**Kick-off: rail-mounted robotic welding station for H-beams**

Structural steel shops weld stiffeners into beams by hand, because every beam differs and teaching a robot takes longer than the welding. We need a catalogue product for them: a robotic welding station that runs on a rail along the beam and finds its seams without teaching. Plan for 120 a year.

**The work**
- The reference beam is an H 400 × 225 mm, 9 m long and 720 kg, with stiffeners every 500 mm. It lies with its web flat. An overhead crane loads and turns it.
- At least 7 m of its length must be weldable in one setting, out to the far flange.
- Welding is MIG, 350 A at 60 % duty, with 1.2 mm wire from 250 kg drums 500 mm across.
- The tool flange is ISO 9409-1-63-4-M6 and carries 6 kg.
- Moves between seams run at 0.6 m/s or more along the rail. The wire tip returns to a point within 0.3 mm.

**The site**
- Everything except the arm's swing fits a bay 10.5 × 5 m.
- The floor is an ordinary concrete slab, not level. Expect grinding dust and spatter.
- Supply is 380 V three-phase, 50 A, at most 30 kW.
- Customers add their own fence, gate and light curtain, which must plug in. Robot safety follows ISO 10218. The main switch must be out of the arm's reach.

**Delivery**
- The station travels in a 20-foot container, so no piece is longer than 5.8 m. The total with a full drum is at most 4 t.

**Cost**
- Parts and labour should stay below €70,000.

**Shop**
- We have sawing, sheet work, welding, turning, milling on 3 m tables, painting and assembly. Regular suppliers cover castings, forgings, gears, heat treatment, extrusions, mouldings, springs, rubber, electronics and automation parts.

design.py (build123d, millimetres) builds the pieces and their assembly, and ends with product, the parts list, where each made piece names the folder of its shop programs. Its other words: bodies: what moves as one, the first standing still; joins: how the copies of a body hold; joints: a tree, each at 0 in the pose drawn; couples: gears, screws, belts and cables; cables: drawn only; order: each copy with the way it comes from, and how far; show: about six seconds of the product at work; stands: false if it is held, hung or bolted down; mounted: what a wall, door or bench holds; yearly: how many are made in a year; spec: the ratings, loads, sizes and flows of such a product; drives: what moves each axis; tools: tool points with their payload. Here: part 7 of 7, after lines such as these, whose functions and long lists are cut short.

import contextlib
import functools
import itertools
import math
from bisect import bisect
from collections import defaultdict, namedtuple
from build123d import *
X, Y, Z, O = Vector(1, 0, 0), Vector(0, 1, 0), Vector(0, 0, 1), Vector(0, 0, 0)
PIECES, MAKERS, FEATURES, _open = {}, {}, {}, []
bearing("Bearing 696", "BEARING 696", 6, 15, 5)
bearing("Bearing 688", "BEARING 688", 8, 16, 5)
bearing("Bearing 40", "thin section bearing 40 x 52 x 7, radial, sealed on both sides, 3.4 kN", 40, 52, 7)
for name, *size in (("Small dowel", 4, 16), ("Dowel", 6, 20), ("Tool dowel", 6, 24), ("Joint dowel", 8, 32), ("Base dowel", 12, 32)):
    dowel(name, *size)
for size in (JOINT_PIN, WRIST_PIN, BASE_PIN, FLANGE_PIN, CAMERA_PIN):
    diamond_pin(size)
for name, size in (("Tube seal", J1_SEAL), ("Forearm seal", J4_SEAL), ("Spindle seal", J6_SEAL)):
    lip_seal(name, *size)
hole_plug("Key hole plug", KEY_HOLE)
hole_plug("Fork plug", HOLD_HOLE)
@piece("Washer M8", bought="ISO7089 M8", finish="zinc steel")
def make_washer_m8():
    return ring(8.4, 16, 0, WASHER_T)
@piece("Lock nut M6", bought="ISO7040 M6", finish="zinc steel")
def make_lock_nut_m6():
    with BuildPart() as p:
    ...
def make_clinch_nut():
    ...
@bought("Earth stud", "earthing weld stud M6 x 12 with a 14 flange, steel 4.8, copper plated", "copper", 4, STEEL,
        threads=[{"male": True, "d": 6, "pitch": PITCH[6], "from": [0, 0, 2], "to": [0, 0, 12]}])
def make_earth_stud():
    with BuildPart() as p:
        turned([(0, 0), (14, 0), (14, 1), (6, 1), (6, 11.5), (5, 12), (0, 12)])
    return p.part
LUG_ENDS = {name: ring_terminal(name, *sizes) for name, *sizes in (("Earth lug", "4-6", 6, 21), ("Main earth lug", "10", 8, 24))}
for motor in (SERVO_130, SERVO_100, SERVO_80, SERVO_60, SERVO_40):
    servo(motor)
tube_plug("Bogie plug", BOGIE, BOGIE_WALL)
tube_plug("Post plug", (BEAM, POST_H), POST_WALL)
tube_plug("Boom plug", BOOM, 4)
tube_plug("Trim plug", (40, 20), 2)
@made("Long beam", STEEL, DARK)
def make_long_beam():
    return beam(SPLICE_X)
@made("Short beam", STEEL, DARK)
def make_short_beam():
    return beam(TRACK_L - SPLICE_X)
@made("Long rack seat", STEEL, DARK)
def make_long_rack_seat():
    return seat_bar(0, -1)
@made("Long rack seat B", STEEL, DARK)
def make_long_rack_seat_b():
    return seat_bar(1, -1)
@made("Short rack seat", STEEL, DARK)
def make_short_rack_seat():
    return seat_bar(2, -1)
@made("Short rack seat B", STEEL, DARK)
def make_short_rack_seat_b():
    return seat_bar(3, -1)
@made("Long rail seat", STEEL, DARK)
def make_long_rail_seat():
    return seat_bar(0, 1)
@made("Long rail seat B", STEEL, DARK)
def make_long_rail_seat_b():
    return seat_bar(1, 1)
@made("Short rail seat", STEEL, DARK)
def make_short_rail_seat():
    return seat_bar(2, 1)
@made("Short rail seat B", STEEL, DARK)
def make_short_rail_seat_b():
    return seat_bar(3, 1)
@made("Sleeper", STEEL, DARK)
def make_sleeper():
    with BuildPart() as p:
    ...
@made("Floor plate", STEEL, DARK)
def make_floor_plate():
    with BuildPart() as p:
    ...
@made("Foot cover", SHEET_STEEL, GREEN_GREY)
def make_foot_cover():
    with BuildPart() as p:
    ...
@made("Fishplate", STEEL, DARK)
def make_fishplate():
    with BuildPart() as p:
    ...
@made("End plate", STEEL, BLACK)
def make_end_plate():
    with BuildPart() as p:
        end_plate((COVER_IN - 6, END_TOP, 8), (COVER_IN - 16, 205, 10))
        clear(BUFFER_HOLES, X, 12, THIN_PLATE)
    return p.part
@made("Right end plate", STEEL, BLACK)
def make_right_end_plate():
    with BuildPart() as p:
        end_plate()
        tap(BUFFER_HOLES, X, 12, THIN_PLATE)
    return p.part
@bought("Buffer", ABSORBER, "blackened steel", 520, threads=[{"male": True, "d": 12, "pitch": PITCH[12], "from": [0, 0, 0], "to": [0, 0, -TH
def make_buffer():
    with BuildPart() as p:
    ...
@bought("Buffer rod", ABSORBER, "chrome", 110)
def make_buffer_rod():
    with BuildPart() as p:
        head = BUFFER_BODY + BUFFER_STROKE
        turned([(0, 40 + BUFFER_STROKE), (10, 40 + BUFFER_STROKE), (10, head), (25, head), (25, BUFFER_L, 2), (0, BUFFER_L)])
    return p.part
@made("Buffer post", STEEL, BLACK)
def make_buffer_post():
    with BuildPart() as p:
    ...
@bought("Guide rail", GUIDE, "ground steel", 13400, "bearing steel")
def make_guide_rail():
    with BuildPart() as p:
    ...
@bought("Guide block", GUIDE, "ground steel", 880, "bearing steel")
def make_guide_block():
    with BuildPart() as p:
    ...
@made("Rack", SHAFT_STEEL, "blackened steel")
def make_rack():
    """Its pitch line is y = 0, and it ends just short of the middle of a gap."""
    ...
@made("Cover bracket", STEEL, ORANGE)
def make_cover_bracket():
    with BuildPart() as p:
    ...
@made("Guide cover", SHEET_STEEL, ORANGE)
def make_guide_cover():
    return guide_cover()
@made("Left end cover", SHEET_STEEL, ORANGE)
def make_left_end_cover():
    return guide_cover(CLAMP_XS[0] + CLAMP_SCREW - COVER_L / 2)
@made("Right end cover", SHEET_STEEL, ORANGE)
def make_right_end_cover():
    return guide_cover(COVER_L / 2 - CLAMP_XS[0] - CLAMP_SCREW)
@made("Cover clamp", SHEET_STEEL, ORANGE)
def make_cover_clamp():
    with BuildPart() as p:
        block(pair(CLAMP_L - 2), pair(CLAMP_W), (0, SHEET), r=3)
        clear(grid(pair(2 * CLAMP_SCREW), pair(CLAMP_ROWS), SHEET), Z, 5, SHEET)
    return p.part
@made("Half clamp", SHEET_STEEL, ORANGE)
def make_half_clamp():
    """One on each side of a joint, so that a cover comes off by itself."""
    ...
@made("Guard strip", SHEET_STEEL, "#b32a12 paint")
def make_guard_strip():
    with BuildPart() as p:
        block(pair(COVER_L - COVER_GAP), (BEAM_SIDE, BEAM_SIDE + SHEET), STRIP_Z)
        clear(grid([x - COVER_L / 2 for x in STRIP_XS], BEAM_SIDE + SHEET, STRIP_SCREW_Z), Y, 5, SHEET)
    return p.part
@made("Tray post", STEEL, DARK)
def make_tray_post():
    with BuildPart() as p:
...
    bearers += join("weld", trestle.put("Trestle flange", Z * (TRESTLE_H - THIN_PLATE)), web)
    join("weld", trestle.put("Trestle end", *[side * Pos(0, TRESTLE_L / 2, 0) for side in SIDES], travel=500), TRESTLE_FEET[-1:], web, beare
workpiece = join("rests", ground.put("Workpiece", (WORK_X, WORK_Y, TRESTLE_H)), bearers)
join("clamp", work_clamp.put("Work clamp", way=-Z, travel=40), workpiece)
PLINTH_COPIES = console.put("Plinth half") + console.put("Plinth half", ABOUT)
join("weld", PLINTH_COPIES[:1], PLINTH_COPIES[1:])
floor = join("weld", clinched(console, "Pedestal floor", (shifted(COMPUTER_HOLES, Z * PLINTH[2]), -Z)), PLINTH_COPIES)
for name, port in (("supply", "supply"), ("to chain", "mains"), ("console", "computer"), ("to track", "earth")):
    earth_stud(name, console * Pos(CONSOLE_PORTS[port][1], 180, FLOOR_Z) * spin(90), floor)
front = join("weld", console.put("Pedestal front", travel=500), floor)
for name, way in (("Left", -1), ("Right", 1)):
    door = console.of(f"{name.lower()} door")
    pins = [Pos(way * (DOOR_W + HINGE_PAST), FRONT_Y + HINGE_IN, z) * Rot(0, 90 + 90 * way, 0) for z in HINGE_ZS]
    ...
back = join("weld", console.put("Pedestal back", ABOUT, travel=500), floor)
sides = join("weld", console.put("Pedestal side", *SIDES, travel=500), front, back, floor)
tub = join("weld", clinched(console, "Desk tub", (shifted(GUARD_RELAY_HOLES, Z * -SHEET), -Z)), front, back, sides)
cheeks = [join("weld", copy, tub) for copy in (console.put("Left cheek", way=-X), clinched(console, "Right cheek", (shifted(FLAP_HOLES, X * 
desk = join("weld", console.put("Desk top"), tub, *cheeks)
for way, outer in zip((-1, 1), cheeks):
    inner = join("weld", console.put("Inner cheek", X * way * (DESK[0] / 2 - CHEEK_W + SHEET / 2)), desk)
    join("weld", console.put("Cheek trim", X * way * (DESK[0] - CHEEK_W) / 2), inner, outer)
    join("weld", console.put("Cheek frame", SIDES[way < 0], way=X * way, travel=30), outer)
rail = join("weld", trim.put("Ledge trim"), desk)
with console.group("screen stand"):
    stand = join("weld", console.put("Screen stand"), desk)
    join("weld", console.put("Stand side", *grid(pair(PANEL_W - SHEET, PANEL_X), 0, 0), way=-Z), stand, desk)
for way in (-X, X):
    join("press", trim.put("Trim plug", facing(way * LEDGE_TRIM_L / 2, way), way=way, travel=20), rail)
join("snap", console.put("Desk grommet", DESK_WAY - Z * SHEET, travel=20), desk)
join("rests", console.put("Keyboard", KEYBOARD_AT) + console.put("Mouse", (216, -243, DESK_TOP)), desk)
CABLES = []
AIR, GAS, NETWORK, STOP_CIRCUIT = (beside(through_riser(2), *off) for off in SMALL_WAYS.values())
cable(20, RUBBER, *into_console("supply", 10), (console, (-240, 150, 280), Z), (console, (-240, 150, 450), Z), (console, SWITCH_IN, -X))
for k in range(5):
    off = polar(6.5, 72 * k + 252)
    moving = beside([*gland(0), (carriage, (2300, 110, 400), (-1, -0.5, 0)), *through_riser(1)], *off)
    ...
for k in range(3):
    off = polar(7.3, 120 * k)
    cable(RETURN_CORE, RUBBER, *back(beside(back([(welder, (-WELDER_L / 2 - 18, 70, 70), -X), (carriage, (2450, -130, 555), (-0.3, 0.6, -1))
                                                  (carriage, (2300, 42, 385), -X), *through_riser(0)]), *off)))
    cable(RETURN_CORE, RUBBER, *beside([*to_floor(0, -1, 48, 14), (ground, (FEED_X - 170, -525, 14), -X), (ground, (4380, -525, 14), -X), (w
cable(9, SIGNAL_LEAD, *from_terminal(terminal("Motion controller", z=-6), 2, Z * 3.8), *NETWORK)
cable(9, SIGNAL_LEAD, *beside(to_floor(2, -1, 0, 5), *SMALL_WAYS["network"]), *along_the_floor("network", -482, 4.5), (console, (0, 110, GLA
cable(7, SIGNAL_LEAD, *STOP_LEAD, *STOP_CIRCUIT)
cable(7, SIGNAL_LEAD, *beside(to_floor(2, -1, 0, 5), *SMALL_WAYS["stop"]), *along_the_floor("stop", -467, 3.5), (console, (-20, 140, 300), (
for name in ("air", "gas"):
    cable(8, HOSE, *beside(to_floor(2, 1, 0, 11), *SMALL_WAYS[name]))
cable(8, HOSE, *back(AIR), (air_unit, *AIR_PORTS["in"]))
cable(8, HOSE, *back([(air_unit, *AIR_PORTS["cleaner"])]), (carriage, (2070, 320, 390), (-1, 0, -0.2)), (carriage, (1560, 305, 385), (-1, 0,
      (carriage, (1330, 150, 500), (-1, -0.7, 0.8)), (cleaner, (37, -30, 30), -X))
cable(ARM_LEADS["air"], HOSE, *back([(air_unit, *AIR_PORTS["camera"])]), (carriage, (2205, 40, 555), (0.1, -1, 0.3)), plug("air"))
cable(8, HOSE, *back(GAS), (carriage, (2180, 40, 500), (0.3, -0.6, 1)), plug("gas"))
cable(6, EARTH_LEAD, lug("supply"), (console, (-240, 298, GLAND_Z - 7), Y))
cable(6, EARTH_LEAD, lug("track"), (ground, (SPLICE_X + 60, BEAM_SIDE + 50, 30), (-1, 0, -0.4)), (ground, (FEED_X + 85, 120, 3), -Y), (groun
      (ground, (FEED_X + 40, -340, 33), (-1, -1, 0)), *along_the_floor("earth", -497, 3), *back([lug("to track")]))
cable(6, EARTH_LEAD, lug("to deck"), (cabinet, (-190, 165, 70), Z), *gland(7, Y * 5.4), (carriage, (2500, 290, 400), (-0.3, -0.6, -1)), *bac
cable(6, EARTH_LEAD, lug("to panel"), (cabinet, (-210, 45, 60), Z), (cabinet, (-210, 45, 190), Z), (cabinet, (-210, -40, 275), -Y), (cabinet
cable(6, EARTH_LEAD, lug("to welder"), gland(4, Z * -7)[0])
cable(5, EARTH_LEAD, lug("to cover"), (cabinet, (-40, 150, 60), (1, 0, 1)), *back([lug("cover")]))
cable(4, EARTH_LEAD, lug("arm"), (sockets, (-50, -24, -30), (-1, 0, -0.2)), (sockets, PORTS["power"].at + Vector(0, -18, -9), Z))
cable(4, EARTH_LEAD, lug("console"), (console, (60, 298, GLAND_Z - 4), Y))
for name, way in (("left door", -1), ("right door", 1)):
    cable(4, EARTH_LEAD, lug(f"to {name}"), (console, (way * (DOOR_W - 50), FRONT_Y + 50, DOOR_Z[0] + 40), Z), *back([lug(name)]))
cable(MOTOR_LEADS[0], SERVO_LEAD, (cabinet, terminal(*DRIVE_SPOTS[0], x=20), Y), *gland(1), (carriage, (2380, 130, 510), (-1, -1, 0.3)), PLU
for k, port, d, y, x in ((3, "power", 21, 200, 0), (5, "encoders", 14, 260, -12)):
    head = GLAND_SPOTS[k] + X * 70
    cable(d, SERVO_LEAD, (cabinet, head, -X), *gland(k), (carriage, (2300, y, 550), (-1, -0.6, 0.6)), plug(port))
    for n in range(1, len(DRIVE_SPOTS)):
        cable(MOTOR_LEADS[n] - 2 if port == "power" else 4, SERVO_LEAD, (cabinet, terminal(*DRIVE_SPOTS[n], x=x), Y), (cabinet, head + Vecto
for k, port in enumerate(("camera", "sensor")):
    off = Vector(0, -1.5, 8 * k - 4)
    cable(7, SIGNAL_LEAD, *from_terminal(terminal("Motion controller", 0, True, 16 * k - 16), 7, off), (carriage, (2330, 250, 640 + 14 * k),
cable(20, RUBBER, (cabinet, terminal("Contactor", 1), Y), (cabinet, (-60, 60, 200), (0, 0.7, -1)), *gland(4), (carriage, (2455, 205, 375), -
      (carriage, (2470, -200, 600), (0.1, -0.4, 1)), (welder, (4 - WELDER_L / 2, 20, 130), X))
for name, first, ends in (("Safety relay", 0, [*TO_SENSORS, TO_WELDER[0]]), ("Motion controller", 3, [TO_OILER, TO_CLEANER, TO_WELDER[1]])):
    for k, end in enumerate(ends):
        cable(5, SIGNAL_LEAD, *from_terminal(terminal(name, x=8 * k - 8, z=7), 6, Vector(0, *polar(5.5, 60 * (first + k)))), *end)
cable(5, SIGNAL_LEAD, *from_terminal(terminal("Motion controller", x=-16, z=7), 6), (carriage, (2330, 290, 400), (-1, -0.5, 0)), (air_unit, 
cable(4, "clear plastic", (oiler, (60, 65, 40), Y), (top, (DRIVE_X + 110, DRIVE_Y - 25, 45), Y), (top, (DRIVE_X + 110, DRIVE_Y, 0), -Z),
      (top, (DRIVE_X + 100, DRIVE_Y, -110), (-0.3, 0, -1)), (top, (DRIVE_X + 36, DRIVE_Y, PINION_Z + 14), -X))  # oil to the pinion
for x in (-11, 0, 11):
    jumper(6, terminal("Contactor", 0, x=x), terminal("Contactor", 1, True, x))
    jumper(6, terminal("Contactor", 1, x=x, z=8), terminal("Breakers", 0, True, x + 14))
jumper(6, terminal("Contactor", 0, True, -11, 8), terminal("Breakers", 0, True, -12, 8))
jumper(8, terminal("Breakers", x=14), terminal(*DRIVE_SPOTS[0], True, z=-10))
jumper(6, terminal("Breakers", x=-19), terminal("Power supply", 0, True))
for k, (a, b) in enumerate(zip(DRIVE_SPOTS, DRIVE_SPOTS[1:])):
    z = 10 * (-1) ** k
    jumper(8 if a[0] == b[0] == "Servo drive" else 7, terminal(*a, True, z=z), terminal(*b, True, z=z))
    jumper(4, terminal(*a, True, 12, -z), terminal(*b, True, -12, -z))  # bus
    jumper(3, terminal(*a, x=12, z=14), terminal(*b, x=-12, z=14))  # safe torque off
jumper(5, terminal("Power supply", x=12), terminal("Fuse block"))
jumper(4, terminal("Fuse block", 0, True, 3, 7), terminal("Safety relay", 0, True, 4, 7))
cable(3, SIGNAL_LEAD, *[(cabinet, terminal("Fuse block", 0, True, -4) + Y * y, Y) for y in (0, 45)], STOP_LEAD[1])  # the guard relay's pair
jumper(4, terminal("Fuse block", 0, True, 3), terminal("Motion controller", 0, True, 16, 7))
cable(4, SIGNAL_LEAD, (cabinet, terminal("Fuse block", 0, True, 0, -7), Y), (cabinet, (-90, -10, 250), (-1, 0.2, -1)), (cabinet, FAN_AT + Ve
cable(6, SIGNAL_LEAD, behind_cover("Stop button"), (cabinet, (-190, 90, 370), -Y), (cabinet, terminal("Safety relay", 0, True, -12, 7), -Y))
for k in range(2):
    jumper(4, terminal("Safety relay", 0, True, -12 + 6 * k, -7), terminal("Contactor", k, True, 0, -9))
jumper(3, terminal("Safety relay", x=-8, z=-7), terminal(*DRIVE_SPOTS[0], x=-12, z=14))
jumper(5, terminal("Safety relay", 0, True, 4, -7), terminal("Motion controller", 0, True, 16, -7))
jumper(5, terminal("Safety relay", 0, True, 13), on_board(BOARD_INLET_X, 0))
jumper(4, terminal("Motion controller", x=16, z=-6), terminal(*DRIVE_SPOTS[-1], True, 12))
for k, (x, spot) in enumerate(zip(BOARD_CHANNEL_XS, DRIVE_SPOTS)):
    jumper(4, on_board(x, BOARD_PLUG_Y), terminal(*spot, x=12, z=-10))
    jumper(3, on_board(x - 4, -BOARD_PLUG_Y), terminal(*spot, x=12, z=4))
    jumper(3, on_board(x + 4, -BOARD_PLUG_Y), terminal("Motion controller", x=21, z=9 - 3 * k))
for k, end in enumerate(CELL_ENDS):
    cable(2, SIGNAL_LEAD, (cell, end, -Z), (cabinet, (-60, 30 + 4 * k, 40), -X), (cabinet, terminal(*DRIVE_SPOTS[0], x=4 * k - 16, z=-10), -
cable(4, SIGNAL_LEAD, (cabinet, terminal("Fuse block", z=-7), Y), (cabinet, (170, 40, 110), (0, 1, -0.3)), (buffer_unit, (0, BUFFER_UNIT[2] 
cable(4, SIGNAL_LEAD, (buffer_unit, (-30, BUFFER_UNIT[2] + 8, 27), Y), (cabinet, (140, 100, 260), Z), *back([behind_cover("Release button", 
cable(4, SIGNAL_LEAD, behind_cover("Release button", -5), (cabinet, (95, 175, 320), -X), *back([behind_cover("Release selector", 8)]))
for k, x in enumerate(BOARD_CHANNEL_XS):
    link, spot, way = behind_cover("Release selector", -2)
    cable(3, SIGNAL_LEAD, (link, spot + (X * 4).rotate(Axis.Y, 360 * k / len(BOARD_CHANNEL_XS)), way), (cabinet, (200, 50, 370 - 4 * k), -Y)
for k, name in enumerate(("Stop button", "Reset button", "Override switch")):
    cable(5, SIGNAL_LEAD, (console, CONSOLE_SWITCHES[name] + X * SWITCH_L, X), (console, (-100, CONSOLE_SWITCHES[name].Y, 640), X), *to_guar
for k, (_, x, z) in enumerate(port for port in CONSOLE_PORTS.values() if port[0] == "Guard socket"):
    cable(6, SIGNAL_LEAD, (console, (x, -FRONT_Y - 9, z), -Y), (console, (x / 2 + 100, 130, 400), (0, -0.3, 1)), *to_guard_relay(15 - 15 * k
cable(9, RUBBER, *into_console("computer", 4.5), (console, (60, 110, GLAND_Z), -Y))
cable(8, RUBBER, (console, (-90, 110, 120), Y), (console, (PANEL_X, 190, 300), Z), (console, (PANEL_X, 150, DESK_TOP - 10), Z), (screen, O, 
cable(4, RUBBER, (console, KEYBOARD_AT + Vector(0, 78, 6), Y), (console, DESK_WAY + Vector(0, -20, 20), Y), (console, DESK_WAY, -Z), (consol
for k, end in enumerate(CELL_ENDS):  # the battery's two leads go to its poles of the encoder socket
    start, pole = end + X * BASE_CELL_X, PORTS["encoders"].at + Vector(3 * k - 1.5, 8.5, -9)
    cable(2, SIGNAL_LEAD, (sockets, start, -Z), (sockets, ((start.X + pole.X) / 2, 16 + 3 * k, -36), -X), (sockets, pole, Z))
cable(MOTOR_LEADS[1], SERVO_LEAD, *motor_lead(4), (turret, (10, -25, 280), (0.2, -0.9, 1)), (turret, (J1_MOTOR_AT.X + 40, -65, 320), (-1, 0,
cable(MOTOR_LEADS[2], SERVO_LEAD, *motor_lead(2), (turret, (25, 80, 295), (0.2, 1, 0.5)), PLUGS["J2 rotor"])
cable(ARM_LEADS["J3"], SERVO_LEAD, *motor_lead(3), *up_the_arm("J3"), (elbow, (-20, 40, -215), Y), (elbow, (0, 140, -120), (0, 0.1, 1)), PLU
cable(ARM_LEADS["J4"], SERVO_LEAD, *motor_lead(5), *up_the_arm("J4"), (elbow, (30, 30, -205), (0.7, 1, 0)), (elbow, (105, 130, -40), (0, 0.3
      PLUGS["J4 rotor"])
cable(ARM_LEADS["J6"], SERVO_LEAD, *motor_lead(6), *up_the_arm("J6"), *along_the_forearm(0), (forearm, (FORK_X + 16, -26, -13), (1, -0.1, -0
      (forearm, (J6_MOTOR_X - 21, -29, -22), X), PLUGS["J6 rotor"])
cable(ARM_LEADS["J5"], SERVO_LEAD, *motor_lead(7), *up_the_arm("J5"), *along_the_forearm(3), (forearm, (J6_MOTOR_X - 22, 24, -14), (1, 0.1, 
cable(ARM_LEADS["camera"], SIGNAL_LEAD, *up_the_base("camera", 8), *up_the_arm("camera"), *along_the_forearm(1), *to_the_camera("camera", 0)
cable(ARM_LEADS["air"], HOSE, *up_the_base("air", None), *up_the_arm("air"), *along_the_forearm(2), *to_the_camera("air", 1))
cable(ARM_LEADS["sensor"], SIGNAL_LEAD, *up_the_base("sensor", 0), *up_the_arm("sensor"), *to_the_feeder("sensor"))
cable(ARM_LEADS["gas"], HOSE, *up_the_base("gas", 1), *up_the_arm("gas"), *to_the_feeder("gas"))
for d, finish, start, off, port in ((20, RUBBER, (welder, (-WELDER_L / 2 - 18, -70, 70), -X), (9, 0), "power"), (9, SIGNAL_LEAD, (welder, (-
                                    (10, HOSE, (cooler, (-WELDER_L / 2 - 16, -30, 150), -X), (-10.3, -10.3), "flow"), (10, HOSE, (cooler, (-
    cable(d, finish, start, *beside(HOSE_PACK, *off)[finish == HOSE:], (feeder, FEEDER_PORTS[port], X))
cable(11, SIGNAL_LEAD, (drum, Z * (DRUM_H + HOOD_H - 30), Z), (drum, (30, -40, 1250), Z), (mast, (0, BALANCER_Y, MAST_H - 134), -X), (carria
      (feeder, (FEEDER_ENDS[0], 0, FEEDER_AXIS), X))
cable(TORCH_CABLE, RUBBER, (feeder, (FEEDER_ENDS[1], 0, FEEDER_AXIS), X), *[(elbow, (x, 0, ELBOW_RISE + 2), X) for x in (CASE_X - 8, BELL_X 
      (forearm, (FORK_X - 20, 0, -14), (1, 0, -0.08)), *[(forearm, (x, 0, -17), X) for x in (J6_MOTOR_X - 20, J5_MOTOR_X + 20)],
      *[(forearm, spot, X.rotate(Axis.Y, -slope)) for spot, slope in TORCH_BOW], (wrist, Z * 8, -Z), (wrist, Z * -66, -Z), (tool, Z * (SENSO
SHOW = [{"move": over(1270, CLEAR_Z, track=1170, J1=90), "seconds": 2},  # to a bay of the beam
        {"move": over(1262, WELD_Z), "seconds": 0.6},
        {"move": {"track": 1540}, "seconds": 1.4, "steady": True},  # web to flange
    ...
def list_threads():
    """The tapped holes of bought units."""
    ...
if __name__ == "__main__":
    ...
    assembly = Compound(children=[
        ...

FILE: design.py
        *[place * make_cross_shaft() for place in PLACES["Cross shaft"]],  # Cross shaft
        *[place * MAKERS["Bearing 688 inner ring"]() for place in PLACES["Bearing 688 inner ring"]],  # Bearing 688 inner ring
        *[place * MAKERS["Bearing 688 outer ring"]() for place in PLACES["Bearing 688 outer ring"]],  # Bearing 688 outer ring
        *[place * MAKERS["Screw M4x30"]() for place in PLACES["Screw M4x30"]],  # Screw M4x30
        *[place * MAKERS["Pulley 24"]() for place in PLACES["Pulley 24"]],  # Pulley 24
        *[place * MAKERS["Set screw M3x5"]() for place in PLACES["Set screw M3x5"]],  # Set screw M3x5
        *[place * MAKERS["Pulley 22"]() for place in PLACES["Pulley 22"]],  # Pulley 22
        *[place * make_motor_plate() for place in PLACES["Motor plate"]],  # Motor plate
        *[place * MAKERS["Servo 40 stator"]() for place in PLACES["Servo 40 stator"]],  # Servo 40 stator
        *[place * MAKERS["Servo 40 brake"]() for place in PLACES["Servo 40 brake"]],  # Servo 40 brake
        *[place * MAKERS["Servo 40 encoder"]() for place in PLACES["Servo 40 encoder"]],  # Servo 40 encoder
        *[place * MAKERS["Servo 40 rotor"]() for place in PLACES["Servo 40 rotor"]],  # Servo 40 rotor
        *[place * MAKERS["Screw M4x8"]() for place in PLACES["Screw M4x8"]],  # Screw M4x8
        *[place * MAKERS["J5 belt"]() for place in PLACES["J5 belt"]],  # J5 belt
        *[place * MAKERS["Pulley 40"]() for place in PLACES["Pulley 40"]],  # Pulley 40
        *[place * MAKERS["J6 belt"]() for place in PLACES["J6 belt"]],  # J6 belt
        *[place * make_belt_cover() for place in PLACES["Belt cover"]],  # Belt cover
        *[place * MAKERS["Button screw M4x10"]() for place in PLACES["Button screw M4x10"]],  # Button screw M4x10
        *[place * MAKERS["Tool dowel"]() for place in PLACES["Tool dowel"]],  # Tool dowel
        *[place * make_torch_mount() for place in PLACES["Torch mount"]],  # Torch mount
        *[place * make_shock_sensor() for place in PLACES["Shock sensor"]],  # Shock sensor
        *[place * make_torch_neck() for place in PLACES["Torch neck"]],  # Torch neck
        *[place * make_torch_nozzle() for place in PLACES["Torch nozzle"]],  # Torch nozzle
        *[place * make_camera_arm() for place in PLACES["Camera arm"]],  # Camera arm
        *[place * make_camera() for place in PLACES["Camera"]],  # Camera
        *[place * make_camera_window() for place in PLACES["Camera window"]],  # Camera window
        *[place * MAKERS["Screw M5x25"]() for place in PLACES["Screw M5x25"]],  # Screw M5x25
        *[place * make_cabinet_tub() for place in PLACES["Cabinet tub"]],  # Cabinet tub
        *[place * make_clinch_nut() for place in PLACES["Clinch nut"]],  # Clinch nut
        *[place * make_cabinet_hood() for place in PLACES["Cabinet hood"]],  # Cabinet hood
        *[place * make_panel_stud() for place in PLACES["Panel stud"]],  # Panel stud
        *[place * make_cabinet_frame() for place in PLACES["Cabinet frame"]],  # Cabinet frame
        *[place * MAKERS["Mains gland"]() for place in PLACES["Mains gland"]],  # Mains gland
        *[place * MAKERS["Mains gland nut"]() for place in PLACES["Mains gland nut"]],  # Mains gland nut
        *[place * MAKERS["Panel gland"]() for place in PLACES["Panel gland"]],  # Panel gland
        *[place * MAKERS["Panel gland nut"]() for place in PLACES["Panel gland nut"]],  # Panel gland nut
        *[place * make_cabinet_fan() for place in PLACES["Cabinet fan"]],  # Cabinet fan
        *[place * make_outlet_filter() for place in PLACES["Outlet filter"]],  # Outlet filter
        *[place * make_backplate() for place in PLACES["Backplate"]],  # Backplate
        *[place * make_board_spacer() for place in PLACES["Board spacer"]],  # Board spacer
        *[place * make_brake_board() for place in PLACES["Brake board"]],  # Brake board
        *[place * MAKERS["Screw M3x6"]() for place in PLACES["Screw M3x6"]],  # Screw M3x6
        *[place * MAKERS["Servo drive"]() for place in PLACES["Servo drive"]],  # Servo drive
        *[place * MAKERS["Wrist drive"]() for place in PLACES["Wrist drive"]],  # Wrist drive
        *[place * MAKERS["Breakers"]() for place in PLACES["Breakers"]],  # Breakers
        *[place * MAKERS["Contactor"]() for place in PLACES["Contactor"]],  # Contactor
        *[place * MAKERS["Safety relay"]() for place in PLACES["Safety relay"]],  # Safety relay
        *[place * MAKERS["Fuse block"]() for place in PLACES["Fuse block"]],  # Fuse block
        *[place * MAKERS["Power supply"]() for place in PLACES["Power supply"]],  # Power supply
        *[place * MAKERS["Motion controller"]() for place in PLACES["Motion controller"]],  # Motion controller
        *[place * make_cabinet_cover() for place in PLACES["Cabinet cover"]],  # Cabinet cover
        *[place * make_cabinet_gasket() for place in PLACES["Cabinet gasket"]],  # Cabinet gasket
        *[place * make_cover_spacer() for place in PLACES["Cover spacer"]],  # Cover spacer
        *[place * MAKERS["Stop button"]() for place in PLACES["Stop button"]],  # Stop button
        *[place * MAKERS["Stop button nut"]() for place in PLACES["Stop button nut"]],  # Stop button nut
        *[place * MAKERS["Release selector"]() for place in PLACES["Release selector"]],  # Release selector
        *[place * MAKERS["Release selector nut"]() for place in PLACES["Release selector nut"]],  # Release selector nut
        *[place * MAKERS["Release button"]() for place in PLACES["Release button"]],  # Release button
        *[place * MAKERS["Release button nut"]() for place in PLACES["Release button nut"]],  # Release button nut
        *[place * MAKERS["Release supply"]() for place in PLACES["Release supply"]],  # Release supply
        *[place * MAKERS["Button screw M4x12"]() for place in PLACES["Button screw M4x12"]],  # Button screw M4x12
        *[place * make_cooler_frame() for place in PLACES["Cooler frame"]],  # Cooler frame
        *[place * make_cooler_case() for place in PLACES["Cooler case"]],  # Cooler case
        *[place * make_welder_frame() for place in PLACES["Welder frame"]],  # Welder frame
        *[place * make_welder_case() for place in PLACES["Welder case"]],  # Welder case
        *[place * make_welder_top() for place in PLACES["Welder top"]],  # Welder top
        *[place * make_kerb() for place in PLACES["Kerb"]],  # Kerb
        *[place * make_wire_drum() for place in PLACES["Wire drum"]],  # Wire drum
        *[place * make_drum_hood() for place in PLACES["Drum hood"]],  # Drum hood
        *[place * make_mast_foot() for place in PLACES["Mast foot"]],  # Mast foot
        *[place * make_mast() for place in PLACES["Mast"]],  # Mast
        *[place * make_balancer() for place in PLACES["Balancer"]],  # Balancer
        *[place * make_mast_plug() for place in PLACES["Mast plug"]],  # Mast plug
        *[place * make_trestle_flange() for place in PLACES["Trestle flange"]],  # Trestle flange
        *[place * make_trestle_web() for place in PLACES["Trestle web"]],  # Trestle web
        *[place * make_trestle_end() for place in PLACES["Trestle end"]],  # Trestle end
        *[place * make_workpiece() for place in PLACES["Workpiece"]],  # Workpiece
        *[place * make_work_clamp() for place in PLACES["Work clamp"]],  # Work clamp
        *[place * make_plinth_half() for place in PLACES["Plinth half"]],  # Plinth half
        *[place * make_pedestal_floor() for place in PLACES["Pedestal floor"]],  # Pedestal floor
        *[place * make_pedestal_front() for place in PLACES["Pedestal front"]],  # Pedestal front
        *[place * make_hinge_door_leaf() for place in PLACES["Hinge door leaf"]],  # Hinge door leaf
        *[place * make_hinge_pin_leaf() for place in PLACES["Hinge pin leaf"]],  # Hinge pin leaf
        *[place * make_left_door() for place in PLACES["Left door"]],  # Left door
        *[place * make_right_door() for place in PLACES["Right door"]],  # Right door
        *[place * make_pedestal_back() for place in PLACES["Pedestal back"]],  # Pedestal back
        *[place * make_pedestal_side() for place in PLACES["Pedestal side"]],  # Pedestal side
        *[place * make_desk_tub() for place in PLACES["Desk tub"]],  # Desk tub
        *[place * make_left_cheek() for place in PLACES["Left cheek"]],  # Left cheek
        *[place * make_right_cheek() for place in PLACES["Right cheek"]],  # Right cheek
        *[place * make_desk_top() for place in PLACES["Desk top"]],  # Desk top
        *[place * make_inner_cheek() for place in PLACES["Inner cheek"]],  # Inner cheek
        *[place * make_cheek_trim() for place in PLACES["Cheek trim"]],  # Cheek trim
        *[place * make_cheek_frame() for place in PLACES["Cheek frame"]],  # Cheek frame
        *[place * make_ledge_trim() for place in PLACES["Ledge trim"]],  # Ledge trim
        *[place * make_screen_stand() for place in PLACES["Screen stand"]],  # Screen stand
        *[place * make_stand_side() for place in PLACES["Stand side"]],  # Stand side
        *[place * MAKERS["Trim plug"]() for place in PLACES["Trim plug"]],  # Trim plug
        *[place * MAKERS["Small gland"]() for place in PLACES["Small gland"]],  # Small gland
        *[place * MAKERS["Small gland nut"]() for place in PLACES["Small gland nut"]],  # Small gland nut
        *[place * MAKERS["Guard socket"]() for place in PLACES["Guard socket"]],  # Guard socket
        *[place * MAKERS["Guard socket nut"]() for place in PLACES["Guard socket nut"]],  # Guard socket nut
        *[place * MAKERS["Reset button"]() for place in PLACES["Reset button"]],  # Reset button
        *[place * MAKERS["Reset button nut"]() for place in PLACES["Reset button nut"]],  # Reset button nut
        *[place * MAKERS["Override switch"]() for place in PLACES["Override switch"]],  # Override switch
        *[place * MAKERS["Override switch nut"]() for place in PLACES["Override switch nut"]],  # Override switch nut
        *[place * MAKERS["Main switch"]() for place in PLACES["Main switch"]],  # Main switch
        *[place * MAKERS["Main switch nut"]() for place in PLACES["Main switch nut"]],  # Main switch nut
        *[place * make_main_switch_block() for place in PLACES["Main switch block"]],  # Main switch block
        *[place * make_door_knob() for place in PLACES["Door knob"]],  # Door knob
        *[place * MAKERS["Screw M4x10"]() for place in PLACES["Screw M4x10"]],  # Screw M4x10
        *[place * make_computer() for place in PLACES["Computer"]],  # Computer
        *[place * MAKERS["Guard relay"]() for place in PLACES["Guard relay"]],  # Guard relay
        *[place * make_monitor() for place in PLACES["Monitor"]],  # Monitor
        *[place * make_monitor_screen() for place in PLACES["Monitor screen"]],  # Monitor screen
        *[place * MAKERS["Desk grommet"]() for place in PLACES["Desk grommet"]],  # Desk grommet
        *[place * make_keyboard() for place in PLACES["Keyboard"]],  # Keyboard
        *[place * make_mouse() for place in PLACES["Mouse"]],  # Mouse
        *[place * make_service_flap() for place in PLACES["Service flap"]],  # Service flap
        *[place * make_flap_handle() for place in PLACES["Flap handle"]],  # Flap handle
        *[place * MAKERS["Button screw M4x6"]() for place in PLACES["Button screw M4x6"]],  # Button screw M4x6
    ])
    list_threads()

# Thread locker on all screws, and liquid gasket under the motors' flanges, caps and lids, are not listed
# The track has its buffers and J1 its stop, just past their ranges; the controller's safety-rated limits keep each range, and keep the arm off the chain and the deck.
product = {
    "name": "Rail-mounted robotic welding station",
    "yearly": 120,
    "pieces": PIECES,
    "bodies": dict(BODIES),
    "joins": JOINS,
    "joints": JOINTS,
    "couples": COUPLES,
    "drives": DRIVES,
    "tools": [{"on": MOUNT_COPY[0], "at": tool.point(Z * SENSOR_Z), "payload_kg": 6}],
    # Rails
    #   380 V three-phase, 50 A, in 10 mm2: works supply - lockable main switch with breaker, in the console - drag chain - two contactors in series - welder with cooler, and the 16 A breaker.
    #   380 V, 16 A, in 1.5 mm2: the drives of track, J1, J2 and J3 (9 A, 27 A peak); 230 V from one phase for J4 to J6 (2.8 A, 9 A peak).
    #     The four large drives put their axes' braking energy into their own resistors; the wrist drives' capacitors take theirs.
    #   230 V, 6 A, from ahead of the contactors through its own breaker: the power supply.   230 V, 1 A, by its own cord: the console's computer, which feeds screen and keyboard.
    #   24 V, 10 A, through the fuse block: controller and camera 4 A, fan 2 A, buffer unit 2 A, the console's guard relay 2 A, the cabinet's safety relay 6.3 A;
    #     behind the cabinet's relay, the brake board and the controller's outputs (oiler, cleaner, air valve).
    #   42 V, 100 W, from the welder, which regulates it by the tacho: the feeder's motor and gas valve.
    #   3.6 V for the encoders' turn counters: from the battery in the base by the encoder socket for J1 to J6, from the one in the cabinet for the track.
    # Motors, brakes and encoders: one screened hybrid cable each, with thin-walled ETFE cores (power 1.5 mm2 for track, J1 and J2, 1 for J3, 0.5 for J4, 0.34 for J5 and J6),
    #   from its drive, which limits the current. The track's is direct; the arm's phases, earths and brakes pass the harness socket, and its encoders the encoder socket.
    #   Each brake (0.75 A at most) has a 1.25 A fuse on the brake board, and lies between two switches: its drive works the upper one, the controller the lower.
    #   With both open the coil floats at 12 V, which the controller reads before each start: a shorted switch or a chafed core shows, and opens no brake.
    # Release, without drive power or mains: the button on the cabinet's cover, while it is held, puts the buffer unit's 24 V on the one coil that the selector names.
    # Sensors: cleaner, oiler, air valve and the welder's interface have a cable to the controller; the camera passes the first service socket, the shock sensor
    #   (by torch cable and feeder) the second; shielding gas and the air for the camera's knife pass the couplings beside them.
    # Stop, two channels: the console's button and its sockets (light curtain, gate switch, stop buttons along the fence, enabling switch) open the guard relay.
    #   That (by a cable of 12 x 0.25 mm2 through the chain), the cabinet's button and both travel sensors open the safety relay.
    #   At once it stops the welder and its feeder, cuts the controller's outputs and has it brake all axes; after 0.5 s it takes the drives' torque off,
    #   closes the brakes and drops both contactors, whose mirror contacts it watches. Only the reset button closes the relays again.
    #   After an overtravel the override key, while it is held, mutes the travel sensors alone, and the controller lets the track creep back.
    # Earth: console, track, cabinet and deck each have studs and 10 mm2 leads, and the cover, doors and arm lighter ones; each motor has an earth core in its cable.
    #   The welder's earth core has a stud in the cabinet; another feeds the earth block beside the breakers, where the leads to the drives and the power supply take theirs.
    # Welding, 350 A at 60 % duty with 1.2 mm wire, 500 A pulses: welder - cable - feeder - torch cable - torch - workpiece - work clamp - 3 x 35 mm2 return through the chain - welder.
    # Water: cooler - flow hose - feeder - torch cable - neck, and back by the return hose.
    # Cables are drawn up to the chain's ends and run on inside it; their ties, and the glands' inserts for several leads, are left out
    "cables": CABLES,
    "order": STEPS[0],
    "show": SHOW,
    "stands": False,
    # The building's anchors hold the floor plates; trestles and console only stand on the floor
    "mounted": FLOOR_PLATES + TRESTLE_FEET + PLINTH_COPIES,
    "spec": {"grams": 3_500_000, "volts": 380, "watts": 30000},  # mass: an estimate, with a full drum, trestles and console
}
